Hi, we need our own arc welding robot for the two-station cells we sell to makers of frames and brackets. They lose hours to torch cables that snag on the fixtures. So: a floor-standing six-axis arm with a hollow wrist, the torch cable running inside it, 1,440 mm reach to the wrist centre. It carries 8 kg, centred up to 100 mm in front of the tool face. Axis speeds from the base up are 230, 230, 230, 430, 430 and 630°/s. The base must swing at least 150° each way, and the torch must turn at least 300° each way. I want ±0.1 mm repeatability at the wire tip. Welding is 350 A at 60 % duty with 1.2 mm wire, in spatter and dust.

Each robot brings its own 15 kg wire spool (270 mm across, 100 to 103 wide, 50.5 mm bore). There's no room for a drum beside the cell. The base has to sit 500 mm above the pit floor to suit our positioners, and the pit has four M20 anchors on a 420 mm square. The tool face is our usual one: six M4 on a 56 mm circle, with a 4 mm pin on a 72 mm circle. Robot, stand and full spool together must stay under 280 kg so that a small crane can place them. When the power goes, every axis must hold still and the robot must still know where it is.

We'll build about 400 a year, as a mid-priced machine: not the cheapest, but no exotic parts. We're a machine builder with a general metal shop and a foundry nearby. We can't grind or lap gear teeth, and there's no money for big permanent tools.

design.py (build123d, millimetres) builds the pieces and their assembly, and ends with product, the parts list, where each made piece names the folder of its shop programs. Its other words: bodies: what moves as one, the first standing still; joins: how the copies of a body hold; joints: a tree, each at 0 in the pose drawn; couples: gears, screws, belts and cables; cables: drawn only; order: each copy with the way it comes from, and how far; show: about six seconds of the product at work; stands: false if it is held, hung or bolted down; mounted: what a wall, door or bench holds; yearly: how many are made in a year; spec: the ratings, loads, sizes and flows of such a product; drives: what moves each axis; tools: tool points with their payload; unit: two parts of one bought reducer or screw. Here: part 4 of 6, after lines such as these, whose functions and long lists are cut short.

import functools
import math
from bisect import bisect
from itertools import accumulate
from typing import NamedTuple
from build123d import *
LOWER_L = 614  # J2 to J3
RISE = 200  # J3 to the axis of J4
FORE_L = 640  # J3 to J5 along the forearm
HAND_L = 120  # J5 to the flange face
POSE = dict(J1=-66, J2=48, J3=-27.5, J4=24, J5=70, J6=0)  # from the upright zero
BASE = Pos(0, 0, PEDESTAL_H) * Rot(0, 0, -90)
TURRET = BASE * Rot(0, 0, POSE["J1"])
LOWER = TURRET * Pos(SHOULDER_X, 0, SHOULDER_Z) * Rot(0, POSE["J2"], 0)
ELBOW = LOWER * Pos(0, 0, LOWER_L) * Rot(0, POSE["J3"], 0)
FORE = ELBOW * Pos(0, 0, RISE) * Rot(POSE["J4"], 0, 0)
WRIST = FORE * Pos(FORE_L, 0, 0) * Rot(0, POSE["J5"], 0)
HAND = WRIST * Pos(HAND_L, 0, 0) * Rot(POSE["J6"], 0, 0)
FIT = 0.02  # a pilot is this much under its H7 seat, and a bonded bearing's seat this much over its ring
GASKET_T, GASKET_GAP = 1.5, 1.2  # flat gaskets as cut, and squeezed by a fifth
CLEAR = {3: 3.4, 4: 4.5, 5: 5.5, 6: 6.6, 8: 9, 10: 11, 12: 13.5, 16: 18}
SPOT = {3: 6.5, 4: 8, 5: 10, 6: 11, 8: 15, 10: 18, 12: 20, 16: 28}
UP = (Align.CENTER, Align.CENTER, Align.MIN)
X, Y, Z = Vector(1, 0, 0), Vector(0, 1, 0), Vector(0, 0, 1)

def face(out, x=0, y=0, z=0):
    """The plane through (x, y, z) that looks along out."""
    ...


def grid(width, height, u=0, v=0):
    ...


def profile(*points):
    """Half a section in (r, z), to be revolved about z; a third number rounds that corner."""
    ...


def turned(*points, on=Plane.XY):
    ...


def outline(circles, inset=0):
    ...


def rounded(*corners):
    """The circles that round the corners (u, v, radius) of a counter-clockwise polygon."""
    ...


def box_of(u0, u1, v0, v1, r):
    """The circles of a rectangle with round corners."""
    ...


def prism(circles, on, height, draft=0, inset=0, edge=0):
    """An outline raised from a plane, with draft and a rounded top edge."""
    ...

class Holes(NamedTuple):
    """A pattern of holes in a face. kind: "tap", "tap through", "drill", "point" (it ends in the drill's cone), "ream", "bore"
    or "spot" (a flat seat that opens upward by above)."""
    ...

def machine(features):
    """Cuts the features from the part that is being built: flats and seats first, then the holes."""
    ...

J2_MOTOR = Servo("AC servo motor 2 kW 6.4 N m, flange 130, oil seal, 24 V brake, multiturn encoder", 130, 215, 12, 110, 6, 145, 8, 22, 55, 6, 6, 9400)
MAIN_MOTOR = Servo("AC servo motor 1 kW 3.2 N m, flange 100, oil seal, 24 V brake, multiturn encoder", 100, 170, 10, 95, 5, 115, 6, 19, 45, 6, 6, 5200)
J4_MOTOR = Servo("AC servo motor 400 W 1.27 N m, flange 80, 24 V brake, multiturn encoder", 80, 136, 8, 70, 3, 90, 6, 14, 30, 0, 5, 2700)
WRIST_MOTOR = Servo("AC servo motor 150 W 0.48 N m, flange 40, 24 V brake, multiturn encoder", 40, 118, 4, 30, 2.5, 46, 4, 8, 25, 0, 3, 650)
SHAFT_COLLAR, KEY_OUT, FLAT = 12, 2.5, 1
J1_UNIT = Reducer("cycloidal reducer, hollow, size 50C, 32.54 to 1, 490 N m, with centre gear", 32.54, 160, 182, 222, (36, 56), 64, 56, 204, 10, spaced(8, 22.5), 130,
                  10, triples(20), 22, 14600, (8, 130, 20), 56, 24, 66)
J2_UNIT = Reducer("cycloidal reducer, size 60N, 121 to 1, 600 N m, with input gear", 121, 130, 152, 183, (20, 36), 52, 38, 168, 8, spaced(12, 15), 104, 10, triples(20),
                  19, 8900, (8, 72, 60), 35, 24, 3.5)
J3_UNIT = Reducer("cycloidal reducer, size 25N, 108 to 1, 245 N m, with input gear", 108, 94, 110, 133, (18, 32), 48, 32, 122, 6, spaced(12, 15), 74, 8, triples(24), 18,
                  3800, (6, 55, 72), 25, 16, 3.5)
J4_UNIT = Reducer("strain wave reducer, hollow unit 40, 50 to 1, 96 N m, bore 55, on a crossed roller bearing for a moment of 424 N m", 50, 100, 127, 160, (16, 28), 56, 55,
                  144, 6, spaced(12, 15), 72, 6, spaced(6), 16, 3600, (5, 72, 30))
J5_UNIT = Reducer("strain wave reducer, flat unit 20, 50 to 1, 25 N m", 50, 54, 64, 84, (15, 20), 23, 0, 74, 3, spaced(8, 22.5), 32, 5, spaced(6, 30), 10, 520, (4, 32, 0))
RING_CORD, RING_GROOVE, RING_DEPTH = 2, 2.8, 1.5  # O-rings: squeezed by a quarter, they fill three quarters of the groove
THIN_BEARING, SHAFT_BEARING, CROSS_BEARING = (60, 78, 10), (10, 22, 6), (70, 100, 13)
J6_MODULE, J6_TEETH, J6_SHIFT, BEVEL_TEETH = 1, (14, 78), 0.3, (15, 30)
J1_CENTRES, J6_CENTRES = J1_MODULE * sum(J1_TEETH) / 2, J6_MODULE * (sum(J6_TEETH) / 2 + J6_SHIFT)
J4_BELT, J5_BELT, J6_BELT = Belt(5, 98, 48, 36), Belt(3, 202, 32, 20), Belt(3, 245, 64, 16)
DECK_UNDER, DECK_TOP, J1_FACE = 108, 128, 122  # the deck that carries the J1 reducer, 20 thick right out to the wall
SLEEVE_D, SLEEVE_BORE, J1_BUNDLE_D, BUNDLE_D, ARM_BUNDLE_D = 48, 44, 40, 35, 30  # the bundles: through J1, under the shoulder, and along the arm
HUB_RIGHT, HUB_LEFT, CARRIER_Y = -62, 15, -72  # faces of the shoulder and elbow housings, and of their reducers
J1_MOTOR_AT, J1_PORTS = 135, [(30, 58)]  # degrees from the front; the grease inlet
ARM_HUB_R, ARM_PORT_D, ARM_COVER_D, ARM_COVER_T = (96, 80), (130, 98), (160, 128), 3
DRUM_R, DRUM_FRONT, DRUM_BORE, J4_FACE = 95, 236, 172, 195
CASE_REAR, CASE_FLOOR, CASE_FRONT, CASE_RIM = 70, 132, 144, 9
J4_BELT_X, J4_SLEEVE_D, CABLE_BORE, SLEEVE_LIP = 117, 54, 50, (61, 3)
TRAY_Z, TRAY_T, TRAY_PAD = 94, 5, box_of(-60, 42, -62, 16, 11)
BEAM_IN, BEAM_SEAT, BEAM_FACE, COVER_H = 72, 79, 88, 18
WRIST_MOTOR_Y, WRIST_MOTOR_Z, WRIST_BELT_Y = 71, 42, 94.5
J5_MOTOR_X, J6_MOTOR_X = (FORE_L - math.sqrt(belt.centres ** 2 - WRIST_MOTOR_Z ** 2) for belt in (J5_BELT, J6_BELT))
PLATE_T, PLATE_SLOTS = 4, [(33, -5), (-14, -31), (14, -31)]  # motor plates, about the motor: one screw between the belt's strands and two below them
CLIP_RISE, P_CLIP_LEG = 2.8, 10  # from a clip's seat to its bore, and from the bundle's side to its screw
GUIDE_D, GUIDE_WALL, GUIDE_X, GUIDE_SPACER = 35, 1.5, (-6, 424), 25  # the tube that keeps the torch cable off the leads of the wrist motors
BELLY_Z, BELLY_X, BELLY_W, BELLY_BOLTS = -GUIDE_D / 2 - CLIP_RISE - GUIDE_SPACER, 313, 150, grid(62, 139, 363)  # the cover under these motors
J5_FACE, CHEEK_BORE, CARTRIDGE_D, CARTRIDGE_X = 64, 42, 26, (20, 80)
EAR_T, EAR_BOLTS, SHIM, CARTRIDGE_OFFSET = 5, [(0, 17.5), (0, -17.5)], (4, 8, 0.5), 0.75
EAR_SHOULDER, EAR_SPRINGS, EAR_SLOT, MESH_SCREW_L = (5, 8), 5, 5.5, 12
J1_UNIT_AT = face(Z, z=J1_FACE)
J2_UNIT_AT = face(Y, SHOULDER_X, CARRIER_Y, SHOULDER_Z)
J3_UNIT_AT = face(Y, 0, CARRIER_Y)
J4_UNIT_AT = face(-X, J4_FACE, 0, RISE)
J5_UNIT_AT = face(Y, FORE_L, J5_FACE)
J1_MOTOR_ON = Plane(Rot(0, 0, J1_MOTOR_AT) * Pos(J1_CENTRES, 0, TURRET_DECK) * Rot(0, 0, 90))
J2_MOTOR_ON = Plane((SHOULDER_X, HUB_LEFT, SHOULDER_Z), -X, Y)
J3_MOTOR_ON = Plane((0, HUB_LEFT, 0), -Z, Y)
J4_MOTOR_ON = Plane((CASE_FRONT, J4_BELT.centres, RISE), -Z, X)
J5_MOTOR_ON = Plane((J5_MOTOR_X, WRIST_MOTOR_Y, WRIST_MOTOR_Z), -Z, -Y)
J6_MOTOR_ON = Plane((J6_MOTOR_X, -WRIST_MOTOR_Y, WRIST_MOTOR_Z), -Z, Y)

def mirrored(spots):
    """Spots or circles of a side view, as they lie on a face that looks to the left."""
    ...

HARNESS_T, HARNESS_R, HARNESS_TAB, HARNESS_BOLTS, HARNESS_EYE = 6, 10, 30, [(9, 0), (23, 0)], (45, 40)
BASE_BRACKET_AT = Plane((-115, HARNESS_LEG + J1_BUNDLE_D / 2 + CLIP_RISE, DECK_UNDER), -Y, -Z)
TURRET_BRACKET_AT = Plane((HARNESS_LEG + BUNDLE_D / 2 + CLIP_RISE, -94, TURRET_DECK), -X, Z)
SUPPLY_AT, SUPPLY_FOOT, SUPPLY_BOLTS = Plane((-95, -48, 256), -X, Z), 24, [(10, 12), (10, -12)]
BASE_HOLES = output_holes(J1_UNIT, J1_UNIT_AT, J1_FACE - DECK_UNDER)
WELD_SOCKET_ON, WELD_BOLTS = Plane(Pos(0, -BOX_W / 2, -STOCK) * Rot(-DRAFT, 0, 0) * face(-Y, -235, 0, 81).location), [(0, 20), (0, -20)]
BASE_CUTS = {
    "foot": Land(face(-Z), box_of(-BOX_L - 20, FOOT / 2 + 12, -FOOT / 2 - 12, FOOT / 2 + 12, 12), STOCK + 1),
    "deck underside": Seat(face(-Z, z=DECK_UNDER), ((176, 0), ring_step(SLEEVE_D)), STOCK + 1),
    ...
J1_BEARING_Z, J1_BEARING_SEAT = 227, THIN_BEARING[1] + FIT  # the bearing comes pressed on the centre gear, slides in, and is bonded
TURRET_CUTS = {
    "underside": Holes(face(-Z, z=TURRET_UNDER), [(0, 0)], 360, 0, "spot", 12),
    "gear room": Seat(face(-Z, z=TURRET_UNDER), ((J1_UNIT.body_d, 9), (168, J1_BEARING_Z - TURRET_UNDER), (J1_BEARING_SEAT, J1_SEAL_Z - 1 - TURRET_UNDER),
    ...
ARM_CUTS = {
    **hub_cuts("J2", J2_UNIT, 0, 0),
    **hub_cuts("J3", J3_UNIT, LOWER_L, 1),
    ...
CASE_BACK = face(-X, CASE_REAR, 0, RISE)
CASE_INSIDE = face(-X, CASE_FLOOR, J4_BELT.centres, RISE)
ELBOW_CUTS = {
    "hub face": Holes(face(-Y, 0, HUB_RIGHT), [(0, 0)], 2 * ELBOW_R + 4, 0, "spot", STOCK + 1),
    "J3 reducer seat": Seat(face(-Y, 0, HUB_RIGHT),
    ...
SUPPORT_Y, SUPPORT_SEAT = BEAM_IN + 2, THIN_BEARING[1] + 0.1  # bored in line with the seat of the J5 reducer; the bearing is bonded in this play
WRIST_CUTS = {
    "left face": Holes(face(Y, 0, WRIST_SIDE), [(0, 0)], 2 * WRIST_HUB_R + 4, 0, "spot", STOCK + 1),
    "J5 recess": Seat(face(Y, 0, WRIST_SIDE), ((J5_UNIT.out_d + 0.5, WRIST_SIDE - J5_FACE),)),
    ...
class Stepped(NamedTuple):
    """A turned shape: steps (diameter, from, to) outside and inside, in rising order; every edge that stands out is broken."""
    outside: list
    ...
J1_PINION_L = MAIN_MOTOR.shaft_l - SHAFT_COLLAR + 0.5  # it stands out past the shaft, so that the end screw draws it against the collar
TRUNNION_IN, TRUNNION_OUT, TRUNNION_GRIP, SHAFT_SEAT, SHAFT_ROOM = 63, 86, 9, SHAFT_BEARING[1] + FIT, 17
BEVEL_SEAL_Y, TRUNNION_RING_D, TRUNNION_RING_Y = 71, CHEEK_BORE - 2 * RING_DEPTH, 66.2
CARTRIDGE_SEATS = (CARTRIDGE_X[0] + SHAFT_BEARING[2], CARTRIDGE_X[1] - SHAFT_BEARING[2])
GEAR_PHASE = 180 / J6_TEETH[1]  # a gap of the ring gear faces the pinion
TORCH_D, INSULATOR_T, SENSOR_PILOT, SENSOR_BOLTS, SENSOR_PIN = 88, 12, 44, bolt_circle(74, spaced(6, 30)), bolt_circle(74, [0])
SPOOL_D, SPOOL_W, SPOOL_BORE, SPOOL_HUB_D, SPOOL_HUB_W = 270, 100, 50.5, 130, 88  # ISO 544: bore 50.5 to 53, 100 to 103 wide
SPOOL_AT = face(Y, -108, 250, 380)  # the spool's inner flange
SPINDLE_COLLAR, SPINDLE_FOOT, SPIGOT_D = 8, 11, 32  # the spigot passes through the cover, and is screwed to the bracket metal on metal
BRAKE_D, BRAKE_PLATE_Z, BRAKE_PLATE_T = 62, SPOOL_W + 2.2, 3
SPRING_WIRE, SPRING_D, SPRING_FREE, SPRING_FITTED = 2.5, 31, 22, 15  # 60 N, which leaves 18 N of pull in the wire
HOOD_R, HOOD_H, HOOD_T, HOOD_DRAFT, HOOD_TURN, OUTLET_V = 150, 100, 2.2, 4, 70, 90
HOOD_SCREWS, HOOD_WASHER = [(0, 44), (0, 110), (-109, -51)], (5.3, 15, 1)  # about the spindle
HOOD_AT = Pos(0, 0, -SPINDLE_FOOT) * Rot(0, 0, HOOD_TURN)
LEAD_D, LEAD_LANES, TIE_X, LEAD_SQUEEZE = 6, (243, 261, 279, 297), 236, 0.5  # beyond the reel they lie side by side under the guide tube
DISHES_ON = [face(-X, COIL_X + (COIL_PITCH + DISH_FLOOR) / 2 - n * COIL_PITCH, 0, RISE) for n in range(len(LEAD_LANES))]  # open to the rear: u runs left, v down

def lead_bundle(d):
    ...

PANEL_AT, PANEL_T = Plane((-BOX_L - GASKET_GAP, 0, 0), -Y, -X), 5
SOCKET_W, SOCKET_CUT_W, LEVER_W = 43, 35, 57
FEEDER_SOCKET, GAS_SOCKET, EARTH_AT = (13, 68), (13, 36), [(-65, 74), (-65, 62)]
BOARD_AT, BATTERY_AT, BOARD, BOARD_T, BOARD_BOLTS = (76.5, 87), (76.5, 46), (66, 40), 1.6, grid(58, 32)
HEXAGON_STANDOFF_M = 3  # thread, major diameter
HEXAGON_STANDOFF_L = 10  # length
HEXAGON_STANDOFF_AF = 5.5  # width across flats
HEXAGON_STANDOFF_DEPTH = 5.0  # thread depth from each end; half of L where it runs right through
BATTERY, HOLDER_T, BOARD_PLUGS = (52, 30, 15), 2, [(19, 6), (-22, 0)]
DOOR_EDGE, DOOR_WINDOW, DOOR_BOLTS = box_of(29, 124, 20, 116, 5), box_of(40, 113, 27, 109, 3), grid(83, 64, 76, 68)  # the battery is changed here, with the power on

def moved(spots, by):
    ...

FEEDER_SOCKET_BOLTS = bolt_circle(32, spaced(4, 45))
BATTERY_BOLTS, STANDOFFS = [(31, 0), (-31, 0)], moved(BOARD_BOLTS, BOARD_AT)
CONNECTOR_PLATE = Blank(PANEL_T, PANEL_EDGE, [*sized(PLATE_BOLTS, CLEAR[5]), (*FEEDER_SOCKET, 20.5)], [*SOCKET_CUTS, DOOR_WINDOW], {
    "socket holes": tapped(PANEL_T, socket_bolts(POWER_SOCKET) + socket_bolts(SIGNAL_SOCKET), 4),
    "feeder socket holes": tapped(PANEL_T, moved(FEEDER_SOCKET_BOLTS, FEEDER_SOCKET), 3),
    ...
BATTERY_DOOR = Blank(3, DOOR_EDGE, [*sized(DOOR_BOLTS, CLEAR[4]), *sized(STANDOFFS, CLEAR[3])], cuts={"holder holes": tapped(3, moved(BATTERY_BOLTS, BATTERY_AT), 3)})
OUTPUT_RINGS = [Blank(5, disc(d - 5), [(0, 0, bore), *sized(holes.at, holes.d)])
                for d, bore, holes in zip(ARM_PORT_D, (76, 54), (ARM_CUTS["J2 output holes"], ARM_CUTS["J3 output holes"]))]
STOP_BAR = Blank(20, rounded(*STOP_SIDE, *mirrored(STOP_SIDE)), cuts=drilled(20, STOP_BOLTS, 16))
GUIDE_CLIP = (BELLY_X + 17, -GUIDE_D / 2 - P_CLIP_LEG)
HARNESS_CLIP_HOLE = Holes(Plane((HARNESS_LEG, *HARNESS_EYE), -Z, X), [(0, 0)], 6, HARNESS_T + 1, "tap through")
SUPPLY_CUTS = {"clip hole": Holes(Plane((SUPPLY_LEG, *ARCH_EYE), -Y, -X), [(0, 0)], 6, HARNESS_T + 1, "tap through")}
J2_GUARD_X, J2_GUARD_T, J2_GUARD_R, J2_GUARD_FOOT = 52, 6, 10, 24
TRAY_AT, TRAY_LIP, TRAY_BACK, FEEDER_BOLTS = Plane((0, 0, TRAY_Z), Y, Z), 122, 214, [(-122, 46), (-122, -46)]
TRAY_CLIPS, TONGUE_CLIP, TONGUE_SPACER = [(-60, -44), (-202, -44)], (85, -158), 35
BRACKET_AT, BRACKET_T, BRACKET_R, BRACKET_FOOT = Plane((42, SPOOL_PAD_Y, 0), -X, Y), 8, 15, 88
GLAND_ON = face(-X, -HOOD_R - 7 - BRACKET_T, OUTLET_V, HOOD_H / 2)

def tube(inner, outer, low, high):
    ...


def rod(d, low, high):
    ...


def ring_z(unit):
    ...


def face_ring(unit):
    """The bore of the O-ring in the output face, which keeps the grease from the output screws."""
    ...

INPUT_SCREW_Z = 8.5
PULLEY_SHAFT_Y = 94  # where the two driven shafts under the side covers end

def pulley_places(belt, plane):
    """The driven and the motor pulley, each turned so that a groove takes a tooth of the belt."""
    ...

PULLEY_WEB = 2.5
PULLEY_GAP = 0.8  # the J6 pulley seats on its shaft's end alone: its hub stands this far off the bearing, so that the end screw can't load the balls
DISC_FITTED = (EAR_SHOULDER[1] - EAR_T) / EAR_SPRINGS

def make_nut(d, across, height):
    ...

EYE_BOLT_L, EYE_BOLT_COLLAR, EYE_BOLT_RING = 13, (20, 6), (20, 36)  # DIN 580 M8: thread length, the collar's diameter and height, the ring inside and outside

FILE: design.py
def make_eye_bolt():
    (collar, high), (inner, outer) = EYE_BOLT_COLLAR, EYE_BOLT_RING
    with BuildPart() as bolt:
        revolve(profile((0, -EYE_BOLT_L), (3.25, -EYE_BOLT_L), (4, 0.75 - EYE_BOLT_L), (4, 0), (collar / 2, 0), (collar / 2, 0.45 * high), (2.2, high), (0, high)), Axis.Z)
        with Locations(face(Y, z=outer / 2 + 0.5)):
            Torus((outer + inner) / 4, (outer - inner) / 4)
    return bolt.part


def make_hexagon_standoff_standoff():
    up = (Align.CENTER, Align.CENTER, Align.MIN)
    with BuildPart() as standoff:
        Cylinder(0.59 * HEXAGON_STANDOFF_AF, HEXAGON_STANDOFF_L, align=up)
        chamfer(standoff.edges().filter_by(GeomType.CIRCLE), 0.08 * HEXAGON_STANDOFF_AF)  # turned ends, which cut the hexagon's corners
        with BuildSketch():
            RegularPolygon(HEXAGON_STANDOFF_AF / 2, 6, major_radius=False, rotation=30)
        extrude(amount=HEXAGON_STANDOFF_L, mode=Mode.INTERSECT)
        with Locations((0, 0, 0), (0, 0, HEXAGON_STANDOFF_L - HEXAGON_STANDOFF_DEPTH)):
            Cylinder(HEXAGON_STANDOFF_M / 2, HEXAGON_STANDOFF_DEPTH, align=up, mode=Mode.SUBTRACT)  # threads, at their major diameter
    return standoff.part


GLAND_L, GLAND_THREAD, CONDUIT_D = 27, 15, 12


def make_conduit_gland():
    with BuildPart() as gland:
        revolve(profile((CONDUIT_D / 2, -GLAND_THREAD), (10, -GLAND_THREAD), (10, 0), (12, 0), (12, GLAND_L, 5), (CONDUIT_D / 2, GLAND_L)), Axis.Z)
        add([make_nut(20, 25, 6.5), Pos(0, 0, 7.5) * make_nut(20, 25, 10)])
    return gland.part


P_CLIPS = {30: (10.48, 305), 35: (11.44, 308), 40: (12.32, 310)}  # by the bundle's diameter: straight rubber on the lower leg, and how far it goes round the loop
P_CLIP_W = 15  # width of the steel band
P_CLIP_T = 1  # thickness of the band
P_CLIP_LINER = 1.8  # thickness of the rubber under the band
P_CLIP_BEND = 1.5  # inner radius of the upper leg's bend
P_CLIP_HOLE = 6.4  # screw hole
P_CLIP_GRIP = 2 * P_CLIP_T + 0.2  # both legs under the screw's head
P_CLIP_WIDE = 17.4  # width over the rubber


def make_p_clip_band(d):
    end = d / 2 + P_CLIP_LEG + P_CLIP_W / 2
    r, b = d / 2 + P_CLIP_LINER + P_CLIP_T / 2, P_CLIP_BEND + P_CLIP_T / 2  # to the middle of the band: the loop, the upper leg's bend
    zl, zu = r + P_CLIP_T / 2, 1.5 * P_CLIP_T + 0.2
    fall = math.asin((zl - zu - b) / (r + b))
    xb = (r + b) * math.cos(fall)
    deg = math.degrees(fall)
    with BuildPart() as band:
        with BuildLine(Plane.XZ) as path:
            Line((end, P_CLIP_T / 2), (0, P_CLIP_T / 2))
            CenterArc((0, zl), r, -90, -270 - deg)
            CenterArc((xb, zu + b), b, 180 - deg, 90 + deg)
            Line((xb, zu), (end, zu))
        with BuildSketch(Plane(origin=(end, 0, P_CLIP_T / 2), x_dir=(0, 1, 0), z_dir=(-1, 0, 0))):
            Rectangle(P_CLIP_W, P_CLIP_T)
        sweep(path=path.line)
        with Locations((d / 2 + P_CLIP_LEG, 0)):
            Cylinder(P_CLIP_HOLE / 2, 10, mode=Mode.SUBTRACT)
        fillet(band.edges().filter_by(Axis.Z).group_by(Axis.X)[-1], 0.4 * P_CLIP_W)  # the legs' rounded ends
    return band.part


def make_p_clip_liner(d):
    r = d / 2 + P_CLIP_LINER  # the band's inside
    zl = r + P_CLIP_T
    with BuildPart() as liner:
        with BuildSketch(Plane.YZ) as channel:  # a channel that grips the band's edges
            with Locations((0, (P_CLIP_T + P_CLIP_LINER - 0.8) / 2)):
                Rectangle(P_CLIP_WIDE, P_CLIP_T + P_CLIP_LINER + 0.8)
            with Locations((0, P_CLIP_T / 2)):
                Rectangle(P_CLIP_W + 0.1, P_CLIP_T + 0.1, mode=Mode.SUBTRACT)
            with Locations((0, -0.5)):
                Rectangle(P_CLIP_W - 4, 1.2, mode=Mode.SUBTRACT)
        extrude(amount=P_CLIPS[d][0])
        revolve(channel.sketch, axis=Axis((0, 0, zl), (0, 1, 0)), revolution_arc=P_CLIPS[d][1])
        split(bisect_by=Plane.XY)  # the screw presses the lips flat on the face below
    return liner.part


LINES = {"welding current": 16, "arm power": 14, "arm signal": 10, "gas": 8, "feeder": 6, "J2 power": 10, "J1 power": 8, "J2 encoder": 6, "J1 encoder": 6, "earth": 4}
STAR_SQUEEZE = 0.3  # a star is twice this over its clip's bore, and its holes are this much under their lines
STARS = {  # a rubber star fills each clip and grips every line by itself: the clip's bore, and each line's place (u, v) in it
    "J1 star": (J1_BUNDLE_D, {"welding current": (-9, 6.5), "arm power": (1, -6), "arm signal": (-11.5, -7.5), "gas": (4, 6), "feeder": (-1, 15.5), "J2 power": (14, -2),
                              "J1 power": (13, 7.5), "J2 encoder": (11, -11.5), "J1 encoder": (6.5, 14)}),
    "Turret star": (BUNDLE_D, {"welding current": (5, -7), "arm power": (-6.5, 6.5), "arm signal": (-9.5, -6.5), "gas": (5, 11.5), "feeder": (13, 1.5)}),
    "Feeder star": (ARM_BUNDLE_D, {"welding current": (-6, 0), "gas": (5, -8.5), "feeder": (5.5, 9.5)}),
    "Harness star": (ARM_BUNDLE_D, {"arm power": (-6.5, 0), "arm signal": (7.5, 0), "earth": (2, 11)}),
}


def make_cable_star(name):
    d, lanes = STARS[name]
    with BuildPart() as star:  # the knife cuts through which the lines are laid in are left off
        with BuildSketch():
            Circle(d / 2 + STAR_SQUEEZE)
            for line, spot in lanes.items():
                with Locations(spot):
                    Circle((LINES[line] - STAR_SQUEEZE) / 2, mode=Mode.SUBTRACT)
        extrude(amount=P_CLIP_WIDE / 2, both=True)
    return star.part


RING_TERMINAL_BARE_HOLE = 5.3  # hole in the palm
RING_TERMINAL_BARE_B = 8.5  # palm width
RING_TERMINAL_BARE_T = 1.7  # palm thickness
RING_TERMINAL_BARE_L = 20  # length overall
RING_TERMINAL_BARE_TUBE = 4.8  # tube diameter
RING_TERMINAL_BARE_INNER = 3.1  # tube bore
RING_TERMINAL_BARE_BARREL = 7  # tube length for the crimp


def make_ring_terminal_bare_lug():
    end = RING_TERMINAL_BARE_L - RING_TERMINAL_BARE_B / 2
    with BuildPart() as lug:
        with BuildSketch():
            Circle(RING_TERMINAL_BARE_B / 2)
            with Locations((RING_TERMINAL_BARE_B / 4, 0)):
                Rectangle(RING_TERMINAL_BARE_B / 2 + 0.2, RING_TERMINAL_BARE_B)
            Circle(RING_TERMINAL_BARE_HOLE / 2, mode=Mode.SUBTRACT)
        extrude(amount=RING_TERMINAL_BARE_T)
        with BuildSketch(Plane.YZ.offset(RING_TERMINAL_BARE_B / 2)):  # the flat palm opens into the tube
            with Locations((0, RING_TERMINAL_BARE_T / 2)):
                RectangleRounded(RING_TERMINAL_BARE_B, RING_TERMINAL_BARE_T, 0.2 * RING_TERMINAL_BARE_T)
        with BuildSketch(Plane.YZ.offset(end - RING_TERMINAL_BARE_BARREL)):
            with Locations((0, RING_TERMINAL_BARE_TUBE / 2)):
                RectangleRounded(RING_TERMINAL_BARE_TUBE, RING_TERMINAL_BARE_TUBE, RING_TERMINAL_BARE_TUBE / 2 - 0.02)  # as good as round
        loft()
        with BuildSketch(Plane.YZ.offset(end - RING_TERMINAL_BARE_BARREL)):
            with Locations((0, RING_TERMINAL_BARE_TUBE / 2)):
                Circle(RING_TERMINAL_BARE_TUBE / 2)
        extrude(amount=RING_TERMINAL_BARE_BARREL)
        with BuildSketch(Plane.YZ.offset(end)):
            with Locations((0, RING_TERMINAL_BARE_TUBE / 2)):
                Circle(RING_TERMINAL_BARE_INNER / 2)
        extrude(amount=-RING_TERMINAL_BARE_BARREL, mode=Mode.SUBTRACT)
        with Locations((end - RING_TERMINAL_BARE_BARREL + 1.3, 0, RING_TERMINAL_BARE_TUBE)):
            Cylinder(0.8, RING_TERMINAL_BARE_TUBE, mode=Mode.SUBTRACT)  # to see that the wire is home
    return lug.part


def make_grommet(hole, t):
    r = hole / 2
    with BuildPart() as grommet:
        revolve(profile((r - 3.5, -3, 0.8), (r - 0.5, -3), (r + 0.7, -0.5), (r + 0.7, 0), (r, 0), (r, t), (r + 2.5, t), (r + 2.5, t + 2, 0.8), (r - 3.5, t + 2, 0.8)), Axis.Z)
    return grommet.part


def make_guide_bush():
    """It covers an end of the guide tube, which lies on z = 0."""
    r, bore = GUIDE_D / 2, GUIDE_D / 2 - GUIDE_WALL
    with BuildPart() as bush:
        revolve(profile((bore - 1.5, -12, 1), (bore + 0.2, -12), (bore + 0.2, 0), (r, 0), (r, 3), (bore - 1.5, 3, 2.5)), Axis.Z)
    return bush.part


def make_lead_tie():
    bundle = lead_bundle(LEAD_D)
    with BuildPart() as tie:
        with BuildSketch():
            add(outline(bundle, -1.2))
            with Locations((0, GUIDE_D / 2 + 3)):
                Rectangle(6, 5)  # its ratchet head
            add(outline(bundle), mode=Mode.SUBTRACT)
        extrude(amount=4.8, dir=Z)
    return tie.part


def make_heavy_socket(socket):
    """A bulkhead housing with its contact insert and two locking levers."""
    length = socket[2]
    with BuildPart() as housing:
        with BuildSketch():
            RectangleRounded(length, SOCKET_W, 4)
            with Locations(*grid(length - 10, 32)):
                Circle(CLEAR[4] / 2, mode=Mode.SUBTRACT)
        extrude(amount=4)
        add(prism(box_of(10 - length / 2, length / 2 - 10, -19, 19, 4), Plane.XY, 28))
        add(prism(box_of(14 - length / 2, length / 2 - 14, -15, 15, 2), Plane.XY.offset(18), 10), mode=Mode.SUBTRACT)
        add(prism(box_of(16 - length / 2, length / 2 - 16, -13.5, 13.5, 2), Plane.XY.offset(-14), 38))
        with Locations((0, 0, 24)):
            with GridLocations(7, 9, int(length // 7) - 6, 2):
                Hole(1.3, 8)
        cheek = [(length / 2 + 8, SOCKET_W / 2 + 1, 3), (length / 2 - 14, LEVER_W / 2, 3), (15, LEVER_W / 2, 2)]
        lever = prism(rounded(*cheek, *mirrored(cheek)), Plane.XY.offset(12), 14) - prism(box_of(0, length / 2 + 1, -20.5, 20.5, 1), Plane.XY, 28)
        pegs = [face(Y * side, x, 18 * side, 19) * rod(6, 0, 5) for side in (1, -1) for x in (21, -21)]
        add([*pegs, lever, Rot(0, 0, 180) * lever])
    return housing.part


def make_feeder_socket():
    with BuildPart() as socket:
        with BuildSketch():
            RectangleRounded(28, 28, 2.5)
            with Locations(*FEEDER_SOCKET_BOLTS):
                Circle(CLEAR[3] / 2, mode=Mode.SUBTRACT)
        extrude(amount=3)
        add([rod(23, 0, 22), rod(20, -14, 0)])
        add(rod(19, 10, 22), mode=Mode.SUBTRACT)
        with Locations((0, 9.5, 10)):
            Box(2, 2, 11, align=UP)  # its key
        with Locations((0, 0, 10)):
            with PolarLocations(6, 9):
                Hole(0.6, 6)
    return socket.part


WELD_SOCKET_L = (12, 36)  # in front of the wall, and behind its face


def make_welding_socket():
    with BuildPart() as socket:
        add(prism([(0, 20, 6), (-1, 0, 16), (0, -20, 6), (1, 0, 16)], Plane.XY, 4))
        add([rod(30, 0, WELD_SOCKET_L[0]), rod(23, -WELD_SOCKET_L[1], 0)])
        add(rod(13, WELD_SOCKET_L[0] - 22, WELD_SOCKET_L[0]), mode=Mode.SUBTRACT)
        with Locations(*WELD_BOLTS):
            Cylinder(CLEAR[4] / 2, 10, mode=Mode.SUBTRACT)
    return socket.part


GAS_HOSE_END = 4  # behind the face of the connector plate


def make_gas_coupling():
    with BuildPart() as coupling:
        with BuildSketch():
            RegularPolygon(8.5, 6, major_radius=False)
        extrude(amount=6)
        add([rod(15, 6, 26), rod(12, -16, 0), rod(10, -19, -16)])  # the last is the collet that grips the hose
        add([rod(6, -16, 26), rod(8, -19, -GAS_HOSE_END)], mode=Mode.SUBTRACT)
    return coupling.part


def make_battery_pack():
    length, width, height = BATTERY
    with BuildPart() as pack:
        add(prism(box_of(-length / 2, length / 2, -width / 2, width / 2, 3), Plane.XY, height, edge=2))
    return pack.part


def make_battery_holder():
    """A spring clip that grips the pack's sides."""
    _, width, height = BATTERY
    with BuildPart() as holder:
        Box(36, width + 3, HOLDER_T + height - 2, align=UP)
        with Locations((0, 0, HOLDER_T)):
            Box(36, width - 0.06, height, align=UP, mode=Mode.SUBTRACT)
        add(prism([(*spot, 4) for spot in BATTERY_BOLTS], Plane.XY, HOLDER_T))
        with Locations(*BATTERY_BOLTS):
            Cylinder(CLEAR[3] / 2, 6, mode=Mode.SUBTRACT)
    return holder.part


# The junction box lies on the elbow's left face, with x from its lower to its upper screw. Both trunks of the arm harness and the leads of J4, J5 and J6 are
# plugged into its head, so each is laid and changed by itself; the largest plug is 30 across, and the narrowest place of its way 43
BOX_SCREWS = [place.position for place in ELBOW_CUTS["box holes"].places()]
JUNCTION_ON, JUNCTION_L = Plane(BOX_SCREWS[1], BOX_SCREWS[1] - BOX_SCREWS[0], Y), (BOX_SCREWS[1] - BOX_SCREWS[0]).length
JUNCTION_W, JUNCTION_H, JUNCTION_GRIP, JUNCTION_HEAD, JUNCTION_TOP, SOCKET_L = 24, 36, 27, (7, 31, -14, 21), 121, 12
OUTLETS, OUTLET_L = [(-36, -5, 8), (-36, 5, 6)], 8  # x, y and diameter of the box's own two leads, to the J3 motor
PLUGS = {"Arm power plug": (27, 30, 62), "Arm signal plug": (23, 26, 56), "Lead plug": (12, 15, 42)}  # thread, diameter and length
JUNCTION_SOCKETS = {  # each with its own key: the plug, y and z
    "arm power": ("Arm power plug", 3.5, 19), "arm signal": ("Arm signal plug", 3.5, 50),
    "J5 power": ("Lead plug", -5.5, 75), "J5 encoder": ("Lead plug", 12.5, 75), "J6 power": ("Lead plug", -5.5, 93), "J6 encoder": ("Lead plug", 12.5, 93),
    "J4 power": ("Lead plug", -5.5, 111), "J4 encoder": ("Lead plug", 12.5, 111),
}


def make_junction_box():
    with BuildPart() as box:
        add(prism(box_of(-JUNCTION_L - 9, JUNCTION_HEAD[0] + 8, -JUNCTION_W / 2, JUNCTION_W / 2, 4), Plane.XY, JUNCTION_H, edge=2))
        add(prism(box_of(*JUNCTION_HEAD, 3), Plane.XY, JUNCTION_TOP, edge=2))
        with Locations((0, 0, JUNCTION_H), (-JUNCTION_L, 0, JUNCTION_H)):
            CounterBoreHole(CLEAR[4] / 2, SPOT[4] / 2, JUNCTION_H - JUNCTION_GRIP)
        add([Pos(x, y) * rod(d + 1.6, JUNCTION_H - 1, JUNCTION_H + OUTLET_L) for x, y, d in OUTLETS])
        add([face(X, JUNCTION_HEAD[1], y, z) * rod(PLUGS[plug][0], -3, SOCKET_L) for plug, y, z in JUNCTION_SOCKETS.values()])
    return box.part


def make_round_plug(name):
    """Its ring is screwed onto a socket that stands on z = 0."""
    size, d, length = PLUGS[name]
    with BuildPart() as plug:  # its contacts and its key are left off
        revolve(profile(*Stepped([(d, 2, 0.4 * length), (0.85 * d, 0.4 * length, length)]).points()), Axis.Z)
        add(rod(size, 0, SOCKET_L), mode=Mode.SUBTRACT)
    return plug.part


# ---------------------------------------------------------------- bought: welding equipment
FEEDER_Z, FEEDER_FOOT, FEEDER_X = TRAY_Z + TRAY_T, 10, (-234, -96)
FEED_ROLLS = Holes(face(-Y, 0, -8), grid(56, 38, FEEDER_X[0] + 70, RISE - FEEDER_Z), 5, 11, "tap through")
# the torch cable ends in a power pin, which passes through wrist and guide tube; there is a hand's room between the tube and the socket
TORCH_SOCKET_X, TORCH_PIN, TORCH_GROOVE_D, TORCH_PLUG = FEEDER_X[1] + 26, (16, 22), 13, (26, 45)
TORCH_CLAMP = Holes(face(Z, TORCH_SOCKET_X - TORCH_PIN[1] / 2, 0, RISE - FEEDER_Z + 20), [(0, 0)], 6, 13, "tap through")
FEEDER_SOCKETS = [(16, 58, 20), (16, 32, 12), (-16, 45, 14)]  # y, z and diameter for current, gas and control
INLET_L = 22


def make_wire_feeder():
    """Stands on z = 0 on its insulating foot; the wire runs along +x at the height of J4."""
    wire, (rear, front) = RISE - FEEDER_Z, FEEDER_X
    with BuildPart() as feeder:
        add(prism(box_of(front - 84, front - 4, -58, 58, 8), Plane.XY, FEEDER_FOOT))
        add(prism(box_of(rear, front, FEEDER_FOOT - 1, wire + 48, 12), face(-Y, 0, 30), 62, edge=4))
        add(prism(box_of(rear + 16, front - 14, wire - 41, wire + 41, 8), face(-Y, 0, -8), 30), mode=Mode.SUBTRACT)
        add(turned((0, 30), (42, 30), (42, 52, 4), (36, 52), (36, 140, 8), (14, 140), (14, 150), (0, 150), on=face(Y, rear + 48, 0, 62)))  # gear motor
        add([face(X, 0, 0, wire) * rod(40, front, TORCH_SOCKET_X), face(-X, rear, 0, wire) * rod(18, 0, INLET_L)])  # torch socket and wire inlet
        add(face(-X, TORCH_SOCKET_X, 0, wire) * rod(TORCH_PIN[0], 0, TORCH_PIN[1] + 0.5), mode=Mode.SUBTRACT)
        add([face(-X, rear, y, z) * rod(d, 0, 12) for y, z, d in FEEDER_SOCKETS])
        machine({"roll threads": FEED_ROLLS, "clamp thread": TORCH_CLAMP})
        add([Pos(x, -14, wire + 48) * turned((0, 0), (7, 0), (7, 10), (11, 10), (10, 34, 3), (0, 34)) for x, _ in FEED_ROLLS.at[:2]])  # pressure knobs
        with Locations(*FEEDER_BOLTS):
            Cylinder(CLEAR[10] / 2, 3 * FEEDER_FOOT, mode=Mode.SUBTRACT)
    return feeder.part


def make_torch_plug():
    """Its shoulder lies on z = 0; the socket's screw bears in its groove."""
    d, length = TORCH_PIN[0] - FIT, TORCH_PIN[1]
    with BuildPart() as pin:
        revolve(profile(*Stepped([(d, -length, -length / 2 - 3.5), (TORCH_GROOVE_D, -length / 2 - 3.5, 3.5 - length / 2), (d, 3.5 - length / 2, 0),
                                  (TORCH_PLUG[0], 0, TORCH_PLUG[1])]).points()), Axis.Z)
    return pin.part


def make_feed_roll():
    with BuildPart() as roll:
        revolve(profile((2.75, 0), (18, 0), (18, 5), (16.5, 6), (18, 7), (18, 12), (2.75, 12)), Axis.Z)
    return roll.part


SENSOR_GRIP, SENSOR_END, BODY_END, NUT_END, NECK_BEND = 32, 80, 168, 205, 320
SWIVEL = Stepped([(30, -6, 30), (24, 30, 62)])
NECK_D, NECK_R, NECK_ANGLE, NECK_TAIL, NOZZLE_L, STICK_OUT = 20, 90, 22, 30, 68, 12
NECK_END = Pos(0, NECK_R, NECK_BEND) * Rot(-NECK_ANGLE, 0, 0) * Pos(0, -NECK_R, NECK_TAIL)


def make_shock_sensor():
    r = TORCH_D / 2
    with BuildPart() as sensor:
        revolve(profile((19, INSULATOR_T), (r, INSULATOR_T), (r, 40), (r - 1.5, 41), (r - 1.5, 44), (r, 45), (r, 54, 4), (32, 70), (32, SENSOR_END), (0, SENSOR_END),
                        (0, 30), (19, 30)), Axis.Z)
        add([tube(38, SENSOR_PILOT - 0.1, INSULATOR_T - 3, INSULATOR_T), Pos(*SENSOR_PIN[0]) * rod(4, INSULATOR_T - 4, INSULATOR_T)])  # its pilot and pin
        add(rod(SWIVEL.outside[1][0] + 0.1, *SWIVEL.outside[1][1:]), mode=Mode.SUBTRACT)
        with Locations(*[(u, v, INSULATOR_T) for u, v in SENSOR_BOLTS]):
            Cylinder(CLEAR[4] / 2, 60, align=UP, mode=Mode.SUBTRACT)
        with Locations(*[(u, v, INSULATOR_T + SENSOR_GRIP) for u, v in SENSOR_BOLTS]):
            Cylinder(SPOT[4] / 2, 60, align=UP, mode=Mode.SUBTRACT)
    return sensor.part


def make_torch_swivel():
    """The standing half of the torch's rotary joint for current, gas, wire and sensor: the cable ends in it, so neither J4 nor J6 twists the cable."""
    with BuildPart() as swivel:
        revolve(profile(*SWIVEL.points()), Axis.Z)
    return swivel.part


def make_torch_body():
    with BuildPart() as holder:
        revolve(profile((0, SENSOR_END), (30, SENSOR_END), (28, BODY_END, 6), (21, BODY_END), (20, NUT_END, 4), (0, NUT_END)), Axis.Z)
        with Locations((0, 0, BODY_END + 4)):
            with PolarLocations(21.5, 12):  # grip of the cap nut
                Cylinder(2, 40, align=UP, mode=Mode.SUBTRACT)
    return holder.part


def make_torch_neck():
    with BuildPart() as neck:
        add([tube(6, NECK_D, NUT_END, NECK_BEND), NECK_END * tube(6, NECK_D, -NECK_TAIL, 0)])
        with BuildSketch(Plane.XY.offset(NECK_BEND)):
            Circle(NECK_D / 2)
            Circle(3, mode=Mode.SUBTRACT)
        revolve(axis=Axis((0, NECK_R, NECK_BEND), -X), revolution_arc=NECK_ANGLE)
    return neck.part


def make_gas_nozzle():
    with BuildPart() as nozzle:
        revolve(profile((8, 0), (12, 0), (12, 48), (9, NOZZLE_L), (7.5, NOZZLE_L), (10, 48), (10, 12), (8, 12)), Axis.Z)
    return nozzle.part


def make_contact_tip():
    with BuildPart() as tip:  # with the wire that stands out of it
        revolve(profile((0, 0), (6, 0), (6, 36), (4, 36), (4, 60), (2.5, NOZZLE_L), (0.6, NOZZLE_L), (0.6, NOZZLE_L + STICK_OUT), (0, NOZZLE_L + STICK_OUT)), Axis.Z)
    return tip.part


SPOOL_FLANGE_T, SPOOL_BARREL, COIL_D = 5, 150, 250


def make_wire_spool():
    r, hub, t = SPOOL_D / 2, SPOOL_HUB_D / 2, SPOOL_FLANGE_T
    with BuildPart() as spool:
        revolve(profile((hub, 0), (r, 0), (r, t), (SPOOL_BARREL / 2, t), (SPOOL_BARREL / 2, SPOOL_W - t), (r, SPOOL_W - t), (r, SPOOL_W + 2), (r - 4, SPOOL_W + 2),
                        (r - 5, SPOOL_W), (hub, SPOOL_W)), Axis.Z)
    return spool.part


def make_spool_core():
    hub = SPOOL_HUB_D / 2
    with BuildPart() as core:
        revolve(profile((SPOOL_BORE / 2, 0), (hub, 0), (hub, SPOOL_W), (hub - 3, SPOOL_W), (hub - 8, SPOOL_HUB_W), (BRAKE_D / 2, SPOOL_HUB_W),
                        (BRAKE_D / 2, SPOOL_W), (SPOOL_BORE / 2, SPOOL_W)), Axis.Z)
        with PolarLocations(47, 8):
            Cylinder(13, SPOOL_HUB_W - 4, align=UP, mode=Mode.SUBTRACT)
    return core.part


def make_wire_coil():
    with BuildPart() as coil:
        add(tube(SPOOL_BARREL, COIL_D, SPOOL_FLANGE_T, SPOOL_W - SPOOL_FLANGE_T))
    return coil.part


def make_brake_spring():
    with BuildPart() as spring:
        with BuildLine() as coil:
            Helix(SPRING_FITTED / 4, SPRING_FITTED, (SPRING_D - SPRING_WIRE) / 2)
        with BuildSketch(Plane(coil.line @ 0, z_dir=coil.line % 0)):
            Circle(SPRING_WIRE / 2)
        sweep(path=coil.line, is_frenet=True)
        split(bisect_by=Plane.XY)  # ground ends
        split(bisect_by=Plane.XY.offset(SPRING_FITTED), keep=Keep.BOTTOM)
    return spring.part


KNOB_STUD, KNOB_SKIRT = 30, 11


def make_spool_knob():
    """The floor of its spring pocket lies on z = 0."""
    pocket = SPRING_D / 2 + 0.5
    with BuildPart() as knob:
        revolve(profile((0, -KNOB_STUD), (6, -KNOB_STUD), (6, 0), (pocket, 0), (pocket, -KNOB_SKIRT), (36, -KNOB_SKIRT), (36, -8), (27, -6), (26, 10, 4), (0, 10)), Axis.Z)
        with Locations((0, 0, -5)):
            with PolarLocations(30, 7):
                Cylinder(7, 30, align=UP, mode=Mode.SUBTRACT)
    return knob.part


# ---------------------------------------------------------------- where the pieces sit
def at(link, plane):
    return link * plane.location


def turned_like(plane, other):
    """The place of a plane, turned about its axis so that its x runs as that of another place."""
    return Plane(plane.position, other.x_axis.direction, plane.z_axis.direction).location


def belt_plane(link, driven, motor, out):
    return Plane(link * Plane(driven, Vector(motor) - Vector(driven), out).location)


UNIT_AT = dict(J1=at(TURRET, J1_UNIT_AT), J2=at(TURRET, J2_UNIT_AT), J3=at(ELBOW, J3_UNIT_AT), J4=at(ELBOW, J4_UNIT_AT), J5=at(FORE, J5_UNIT_AT))
OUTPUT_AT = dict(J1=at(BASE, J1_UNIT_AT), J2=at(LOWER, face(Y, 0, CARRIER_Y)), J3=at(LOWER, face(Y, 0, CARRIER_Y, LOWER_L)), J4=at(FORE, face(-X, J4_FACE)),
                 J5=at(WRIST, face(Y, 0, J5_FACE)))
MOTOR_ON = dict(J1=J1_MOTOR_ON, J2=J2_MOTOR_ON, J3=J3_MOTOR_ON, J4=J4_MOTOR_ON, J5=J5_MOTOR_ON, J6=J6_MOTOR_ON)
MOTOR_AT = {joint: at(link, plane) for link, (joint, plane) in zip((TURRET, TURRET, ELBOW, ELBOW, FORE, FORE), MOTOR_ON.items())}
UNITS = dict(J1=J1_UNIT, J2=J2_UNIT, J3=J3_UNIT, J4=J4_UNIT, J5=J5_UNIT)
BELTS = dict(J4=J4_BELT, J5=J5_BELT, J6=J6_BELT)
BELT_ON = dict(
    J4=belt_plane(ELBOW, (J4_BELT_X, 0, RISE), (J4_BELT_X, J4_BELT.centres, RISE), -X),
    J5=belt_plane(FORE, (FORE_L, WRIST_BELT_Y, 0), (J5_MOTOR_X, WRIST_BELT_Y, WRIST_MOTOR_Z), Y),
    J6=belt_plane(FORE, (FORE_L, -WRIST_BELT_Y, 0), (J6_MOTOR_X, -WRIST_BELT_Y, WRIST_MOTOR_Z), -Y))
DRIVEN_AT, DRIVER_AT = ({joint: pulley_places(BELTS[joint], BELT_ON[joint])[k] for joint in BELTS} for k in (0, 1))
ROTOR_AT = {**MOTOR_AT, **{joint: turned_like(MOTOR_AT[joint], DRIVER_AT[joint]) for joint in BELTS}}
MOTOR_SIZES = {"Main": (MAIN_MOTOR, ("J1", "J3")), "Shoulder": (J2_MOTOR, ("J2",)), "Roll": (J4_MOTOR, ("J4",)), "Wrist": (WRIST_MOTOR, ("J5", "J6"))}
J4_PULLEY_END, WRIST_PULLEY_END = J4_BELT_X - (CASE_FRONT - J4_MOTOR.shaft_l), PULLEY_SHAFT_Y - WRIST_BELT_Y
MOTOR_PULLEY_END = WRIST_MOTOR_Y + WRIST_MOTOR.shaft_l - WRIST_BELT_Y
PULLEYS = {  # belt, teeth, bore, end screw, end of the shaft, hub diameter and end
    "J4 motor pulley": (J4_BELT, J4_BELT.motor, J4_MOTOR.shaft, J4_MOTOR.end_screw, J4_PULLEY_END, 26, -16),
    "J5 motor pulley": (J5_BELT, J5_BELT.motor, WRIST_MOTOR.shaft, WRIST_MOTOR.end_screw, MOTOR_PULLEY_END, 13, -13),
    "J6 motor pulley": (J6_BELT, J6_BELT.motor, WRIST_MOTOR.shaft, WRIST_MOTOR.end_screw, MOTOR_PULLEY_END, 13, -13),
    "J5 pulley": (J5_BELT, J5_BELT.driven, SHAFT_BEARING[0], 4, WRIST_PULLEY_END),
    "J6 pulley": (J6_BELT, J6_BELT.driven, SHAFT_BEARING[0], 4, WRIST_PULLEY_END, 12.6, TRUNNION_OUT + PULLEY_GAP - WRIST_BELT_Y),
}

J1_PINION_AT = MOTOR_AT["J1"] * Pos(0, 0, -SHAFT_COLLAR - J1_PINION_L)
CENTRE_GEAR_AT = UNIT_AT["J1"] * Rot(0, 0, J1_MOTOR_AT)
J4_SLEEVE_AT = OUTPUT_AT["J4"]
J4_CLAMP_AT = at(ELBOW, CASE_INSIDE)

CASE_COVER_AT = at(ELBOW, CASE_BACK.offset(GASKET_GAP))
SQUEEZED = Pos(0, 0, -(GASKET_T + GASKET_GAP) / 2)  # a gasket, from the face of its cover
PLATES_AT = [at(FORE, face(-Y, J5_MOTOR_X, WRIST_MOTOR_Y + PLATE_T, WRIST_MOTOR_Z)), at(FORE, face(-Y, J6_MOTOR_X, -WRIST_MOTOR_Y, WRIST_MOTOR_Z))]
TRUNNION_AT, PINION_AT, AXIS_6, FLANGE_AT = at(WRIST, face(-Y)), at(WRIST, face(X, 0, -J6_CENTRES)), at(WRIST, face(X)), at(HAND, face(X, -HAND_L))
RING_GEAR_AT, TORCH_AT = FLANGE_AT * Rot(0, 0, -GEAR_PHASE), at(HAND, face(X))
BEVEL_PINION_AT = turned_like(TRUNNION_AT * Pos(0, 0, J6_CENTRES), DRIVEN_AT["J6"])
BEVEL_PHASE = BEVEL_PINION_AT.x_axis.direction.get_signed_angle(TRUNNION_AT.x_axis.direction,
    TRUNNION_AT.z_axis.direction) + 180 / BEVEL_TEETH[0]  # a tooth of the pinion points at the gear
THIN_BEARINGS = [TURRET * Pos(0, 0, J1_BEARING_Z), at(FORE, face(-Y, FORE_L, -SUPPORT_Y))]
SHAFT_BEARINGS = [*(PINION_AT * Pos(0, 0, x) for x in (CARTRIDGE_X[0], CARTRIDGE_SEATS[1])),
                  *(TRUNNION_AT * Pos(0, 0, y) for y in (TRUNNION_IN, TRUNNION_OUT - SHAFT_BEARING[2]))]
# every second disc spring is turned over, so that a stack stands on the ear with an outer rim and bears on the screw's head with an inner one
DISC_SPRINGS_AT = [place * Pos(0, 0, (k + k % 2) * DISC_FITTED) * Rot(180 * (k % 2), 0, 0)
                   for k in range(EAR_SPRINGS) for place in (WRIST * seat for seat in WRIST_CUTS["ear holes"].places(SHIM[2] + EAR_T))]
PANEL, PANEL_INSIDE = at(BASE, PANEL_AT), at(BASE, PANEL_AT) * Rot(180, 0, 0)
inside_panel = lambda u, v, lift=0: PANEL_INSIDE * Pos(u, -v, lift)
on_panel = lambda u, v, lift=0: PANEL * Pos(u, v, PANEL_T + lift)
inside_door = lambda u, v, lift=0: inside_panel(u, v, lift - PANEL_T - GASKET_GAP)
on_door = lambda u, v: on_panel(u, v, GASKET_GAP + BATTERY_DOOR.t)
SIDE_COVERS_AT = [at(FORE, face(Y * side, 0, side * (BEAM_FACE + GASKET_GAP))) for side in (1, -1)]
SPOOL = at(TURRET, SPOOL_AT)
GLAND_AT = SPOOL * HOOD_AT * GLAND_ON.location
FEEDER = ELBOW * Pos(0, 0, FEEDER_Z)
HARNESS_BRACKETS = [at(BASE, BASE_BRACKET_AT), at(TURRET, TURRET_BRACKET_AT)]
ARM_CLIPS_AT = [LOWER * place for place in ARM_CUTS["clip holes"].places()]
TRAY_CLIPS_AT, TONGUE_CLIP_AT = [FEEDER * Pos(*spot) * Rot(0, 0, 90) for spot in TRAY_CLIPS], FEEDER * Pos(*TONGUE_CLIP)
UPPER_CLIP_AT = TONGUE_CLIP_AT * Pos(0, 0, P_CLIP_GRIP + TONGUE_SPACER)
GUIDE_CLIP_AT = FORE * Pos(*GUIDE_CLIP, BELLY_Z + GUIDE_SPACER) * Rot(0, 0, -90)
SUPPLY = at(TURRET, SUPPLY_AT)
ARCH_CLIP_AT, WELD_SOCKET_AT = at(SUPPLY, SUPPLY_CUTS["clip hole"].on), at(BASE, WELD_SOCKET_ON)
BASE_CLIP_AT, TURRET_CLIP_AT = (at(bracket, HARNESS_CLIP_HOLE.on) for bracket in HARNESS_BRACKETS)
CLIPS = {  # at their screws
    "Large clip": (J1_BUNDLE_D, [BASE_CLIP_AT, ARCH_CLIP_AT]),
    "Clip": (BUNDLE_D, [TURRET_CLIP_AT, GUIDE_CLIP_AT]),
    "Small clip": (ARM_BUNDLE_D, [*ARM_CLIPS_AT, TONGUE_CLIP_AT, UPPER_CLIP_AT, *TRAY_CLIPS_AT]),
}
in_clip = lambda place, d, turn=0: at(place, face(Y, -d / 2 - P_CLIP_LEG, 0, d / 2 + CLIP_RISE)) * Rot(0, 0, turn)
ARCH_END = (TURRET.inverse() * in_clip(ARCH_CLIP_AT, J1_BUNDLE_D)).position
J1_TWIST = 90 - 2 * math.degrees(math.atan2(ARCH_END.Y, ARCH_END.X)) - POSE["J1"]
STARS_AT = {
    "J1 star": [in_clip(BASE_CLIP_AT, J1_BUNDLE_D, J1_TWIST), in_clip(ARCH_CLIP_AT, J1_BUNDLE_D)],
    "Turret star": [in_clip(TURRET_CLIP_AT, BUNDLE_D)],
    "Feeder star": [in_clip(place, ARM_BUNDLE_D) for place in (*ARM_CLIPS_AT[:2], TONGUE_CLIP_AT, *TRAY_CLIPS_AT)],
    "Harness star": [*(in_clip(place, ARM_BUNDLE_D) for place in ARM_CLIPS_AT[2:]), in_clip(UPPER_CLIP_AT, ARM_BUNDLE_D, -90)],
}
STAR_CLIPS = {"J1 star": ("Large clip", 1, 2), "Turret star": ("Clip", 1), "Feeder star": ("Small clip", 1, 2, 5, 7, 8), "Harness star": ("Small clip", 3, 4, 6)}
LEAD_DISHES, LEAD_REEL, JUNCTION = [at(ELBOW, plane) for plane in DISHES_ON], at(FORE, face(X)), at(ELBOW, JUNCTION_ON)
PLUGS_AT = {name: at(JUNCTION, face(X, JUNCTION_HEAD[1], y, z)) for name, (_, y, z) in JUNCTION_SOCKETS.items()}
TORCH_PLUG_AT = at(ELBOW, face(X, TORCH_SOCKET_X, 0, RISE))
EARTH_SEATS = [inside_panel(*EARTH_AT[0]) * Rot(0, 0, -90), inside_panel(*EARTH_AT[1]) * Rot(0, 0, 90), at(BASE, BASE_CUTS["earth hole"].on),
               at(LOWER, ARM_CUTS["earth hole"].on), at(ELBOW, ELBOW_CUTS["earth hole"].on)]
EARTH_WASHER = (5.3, 10, 1.3)
EARTH_LUGS = [seat * Pos(0, 0, EARTH_WASHER[2]) for seat in EARTH_SEATS]
PORTS = [link * place for link, holes, sunk in (
    (BASE, BASE_CUTS["drain plug hole"], 1), (TURRET, TURRET_CUTS["J1 plug holes"], 0), (TURRET, TURRET_CUTS["J2 plug hole"], 0), (LOWER, ARM_CUTS["J2 plug hole"], 0),
    (LOWER, ARM_CUTS["J3 plug hole"], 0), (ELBOW, ELBOW_CUTS["J3 plug hole"], 0), *((WRIST, holes, 1.5) for name, holes in WRIST_CUTS.items() if "plug" in name),
) for place in holes.places(-sunk)]
O_RINGS = {  # bore and places
    **{f"{joint} O-ring": (UNITS[joint].body_d - 2 * RING_DEPTH, [UNIT_AT[joint] * Pos(0, 0, ring_z(UNITS[joint]))]) for joint in ("J1", "J2", "J3")},
    **{f"{joint} face O-ring": (face_ring(UNITS[joint]), [OUTPUT_AT[joint] * Pos(0, 0, RING_DEPTH / 2)]) for joint in ("J1", "J2", "J3")},
    **{f"{size} motor O-ring": (motor.pilot, [MOTOR_AT[joint] * Pos(0, 0, -RING_GROOVE / 2) for joint in joints])
       for size, (motor, joints) in MOTOR_SIZES.items() if motor.key},
    "Sleeve O-ring": (SLEEVE_D, [BASE * Pos(0, 0, DECK_UNDER + RING_GROOVE / 2)]),
    "Trunnion O-ring": (TRUNNION_RING_D, [TRUNNION_AT * Pos(0, 0, TRUNNION_RING_Y)]),
}


class Screws(NamedTuple):
    body: str
    d: int
    length: float
    places: list
    headless: bool = False


def into(link, holes, grip=0):
    return [link * place for place in holes.places(grip)]


def through(place, spots, z, flip=False):
    return [place * Pos(u, v, z) * Rot(180 * flip, 0, 0) for u, v in spots]


def end_screw(place, z):
    return [place * Pos(0, 0, z + PULLEY_WEB)]


SCREWS = {  # ISO 4762 class 12.9, and ISO 4026 where headless; all go in with threadlocker, save the earth screws and those with a lock nut
    "Base bolt": Screws("base", 16, 40, into(BASE, BASE_CUTS["bolt holes"])),
    "J1 output screw": Screws("base", 10, 30, into(BASE, BASE_HOLES)),
    "J1 sleeve screw": Screws("base", 4, 10, into(BASE, BASE_CUTS["sleeve holes"], 5)),
    "J1 stop screw": Screws("base", 16, 45, into(BASE, BASE_CUTS["stop holes"], STOP_BAR.t)),
    "Base bracket screw": Screws("base", 6, 16, into(BASE, BASE_CUTS["bracket holes"], HARNESS_T)),
    "Base clip screw": Screws("base", 6, 8, through(BASE_CLIP_AT, [(0, 0)], P_CLIP_GRIP)),
    "Base earth screw": Screws("base", 5, 10, through(EARTH_LUGS[2], [(0, 0)], RING_TERMINAL_BARE_T)),
    "Plate screw": Screws("base", 5, 16, into(BASE, BASE_CUTS["plate holes"], GASKET_GAP + PANEL_T)),
    "Socket screw": Screws("base", 4, 8, [on_panel(u, v, 4) for u, v in CONNECTOR_PLATE.cuts["socket holes"].at]),
    "Feeder socket screw": Screws("base", 3, 8, [on_panel(u, v, 3) for u, v in CONNECTOR_PLATE.cuts["feeder socket holes"].at]),
    "Welding socket screw": Screws("base", 4, 12, through(WELD_SOCKET_AT, WELD_BOLTS, 4)),
    "Earth screw": Screws("base", 5, 8, [lug * Pos(0, 0, RING_TERMINAL_BARE_T) for lug in EARTH_LUGS[:2]]),
    "Door screw": Screws("base", 4, 10, [on_door(u, v) for u, v in DOOR_BOLTS]),
    "Standoff screw": Screws("base", 3, 6, [on_door(u, v) for u, v in STANDOFFS]),
    "Board screw": Screws("base", 3, 6, [inside_door(u, v, HEXAGON_STANDOFF_L + BOARD_T) for u, v in STANDOFFS]),
    "Holder screw": Screws("base", 3, 5, [inside_door(u, v, HOLDER_T) for u, v in moved(BATTERY_BOLTS, BATTERY_AT)]),
    "J1 case screw": Screws("turret", 10, 35, into(TURRET, TURRET_CUTS["J1 case holes"], J1_UNIT.flange_t)),
    "J1 motor screw": Screws("turret", 6, 20, into(TURRET, TURRET_CUTS["J1 motor holes"], MAIN_MOTOR.flange)),
    "J1 pinion screw": Screws("J1 rotor", 6, 16, through(J1_PINION_AT, [(0, 0)], -2, True)),
    "Turret bracket screw": Screws("turret", 6, 16, into(TURRET, TURRET_CUTS["bracket holes"], HARNESS_T)),
    "Turret clip screw": Screws("turret", 6, 8, through(TURRET_CLIP_AT, [(0, 0)], P_CLIP_GRIP)),
    "Supply bracket screw": Screws("turret", 6, 16, into(TURRET, TURRET_CUTS["supply holes"], HARNESS_T)),
    "Arch clip screw": Screws("turret", 6, 8, through(ARCH_CLIP_AT, [(0, 0)], P_CLIP_GRIP)),
    "J2 case screw": Screws("turret", 8, 30, into(TURRET, TURRET_CUTS["J2 case holes"], J2_UNIT.flange_t)),
    "J2 motor screw": Screws("turret", 8, 25, into(TURRET, TURRET_CUTS["J2 motor holes"], J2_MOTOR.flange)),
    "J2 gear screw": Screws("J2 rotor", 6, 35, through(UNIT_AT["J2"], [(0, 0)], INPUT_SCREW_Z, True)),
    "Shoulder guard screw": Screws("turret", 6, 16, into(TURRET, TURRET_CUTS["guard holes"], J2_GUARD_T)),
    "Bracket screw": Screws("turret", 8, 20, into(TURRET, TURRET_CUTS["spool holes"], BRACKET_T)),
    "Spindle screw": Screws("turret", 12, 30, through(SPOOL, [(0, 0)], -SPINDLE_FOOT - BRACKET_T, True)),
    "Spool cover screw": Screws("turret", 5, 20, through(SPOOL, HOOD_SCREWS, HOOD_T + HOOD_WASHER[2] - SPINDLE_FOOT)),
    "J2 output screw": Screws("lower arm", 10, 35, into(LOWER, ARM_CUTS["J2 output holes"], OUTPUT_RINGS[0].t)),
    "J3 output screw": Screws("lower arm", 8, 35, into(LOWER, ARM_CUTS["J3 output holes"], OUTPUT_RINGS[1].t)),
    "Arm earth screw": Screws("lower arm", 5, 10, through(EARTH_LUGS[3], [(0, 0)], RING_TERMINAL_BARE_T)),
    "Hub cover screw": Screws("lower arm", 4, 10, into(LOWER, ARM_CUTS["J2 cover holes"], ARM_COVER_T) + into(LOWER, ARM_CUTS["J3 cover holes"], ARM_COVER_T)),
    "Clip screw": Screws("lower arm", 6, 12, into(LOWER, ARM_CUTS["clip holes"], P_CLIP_GRIP)),
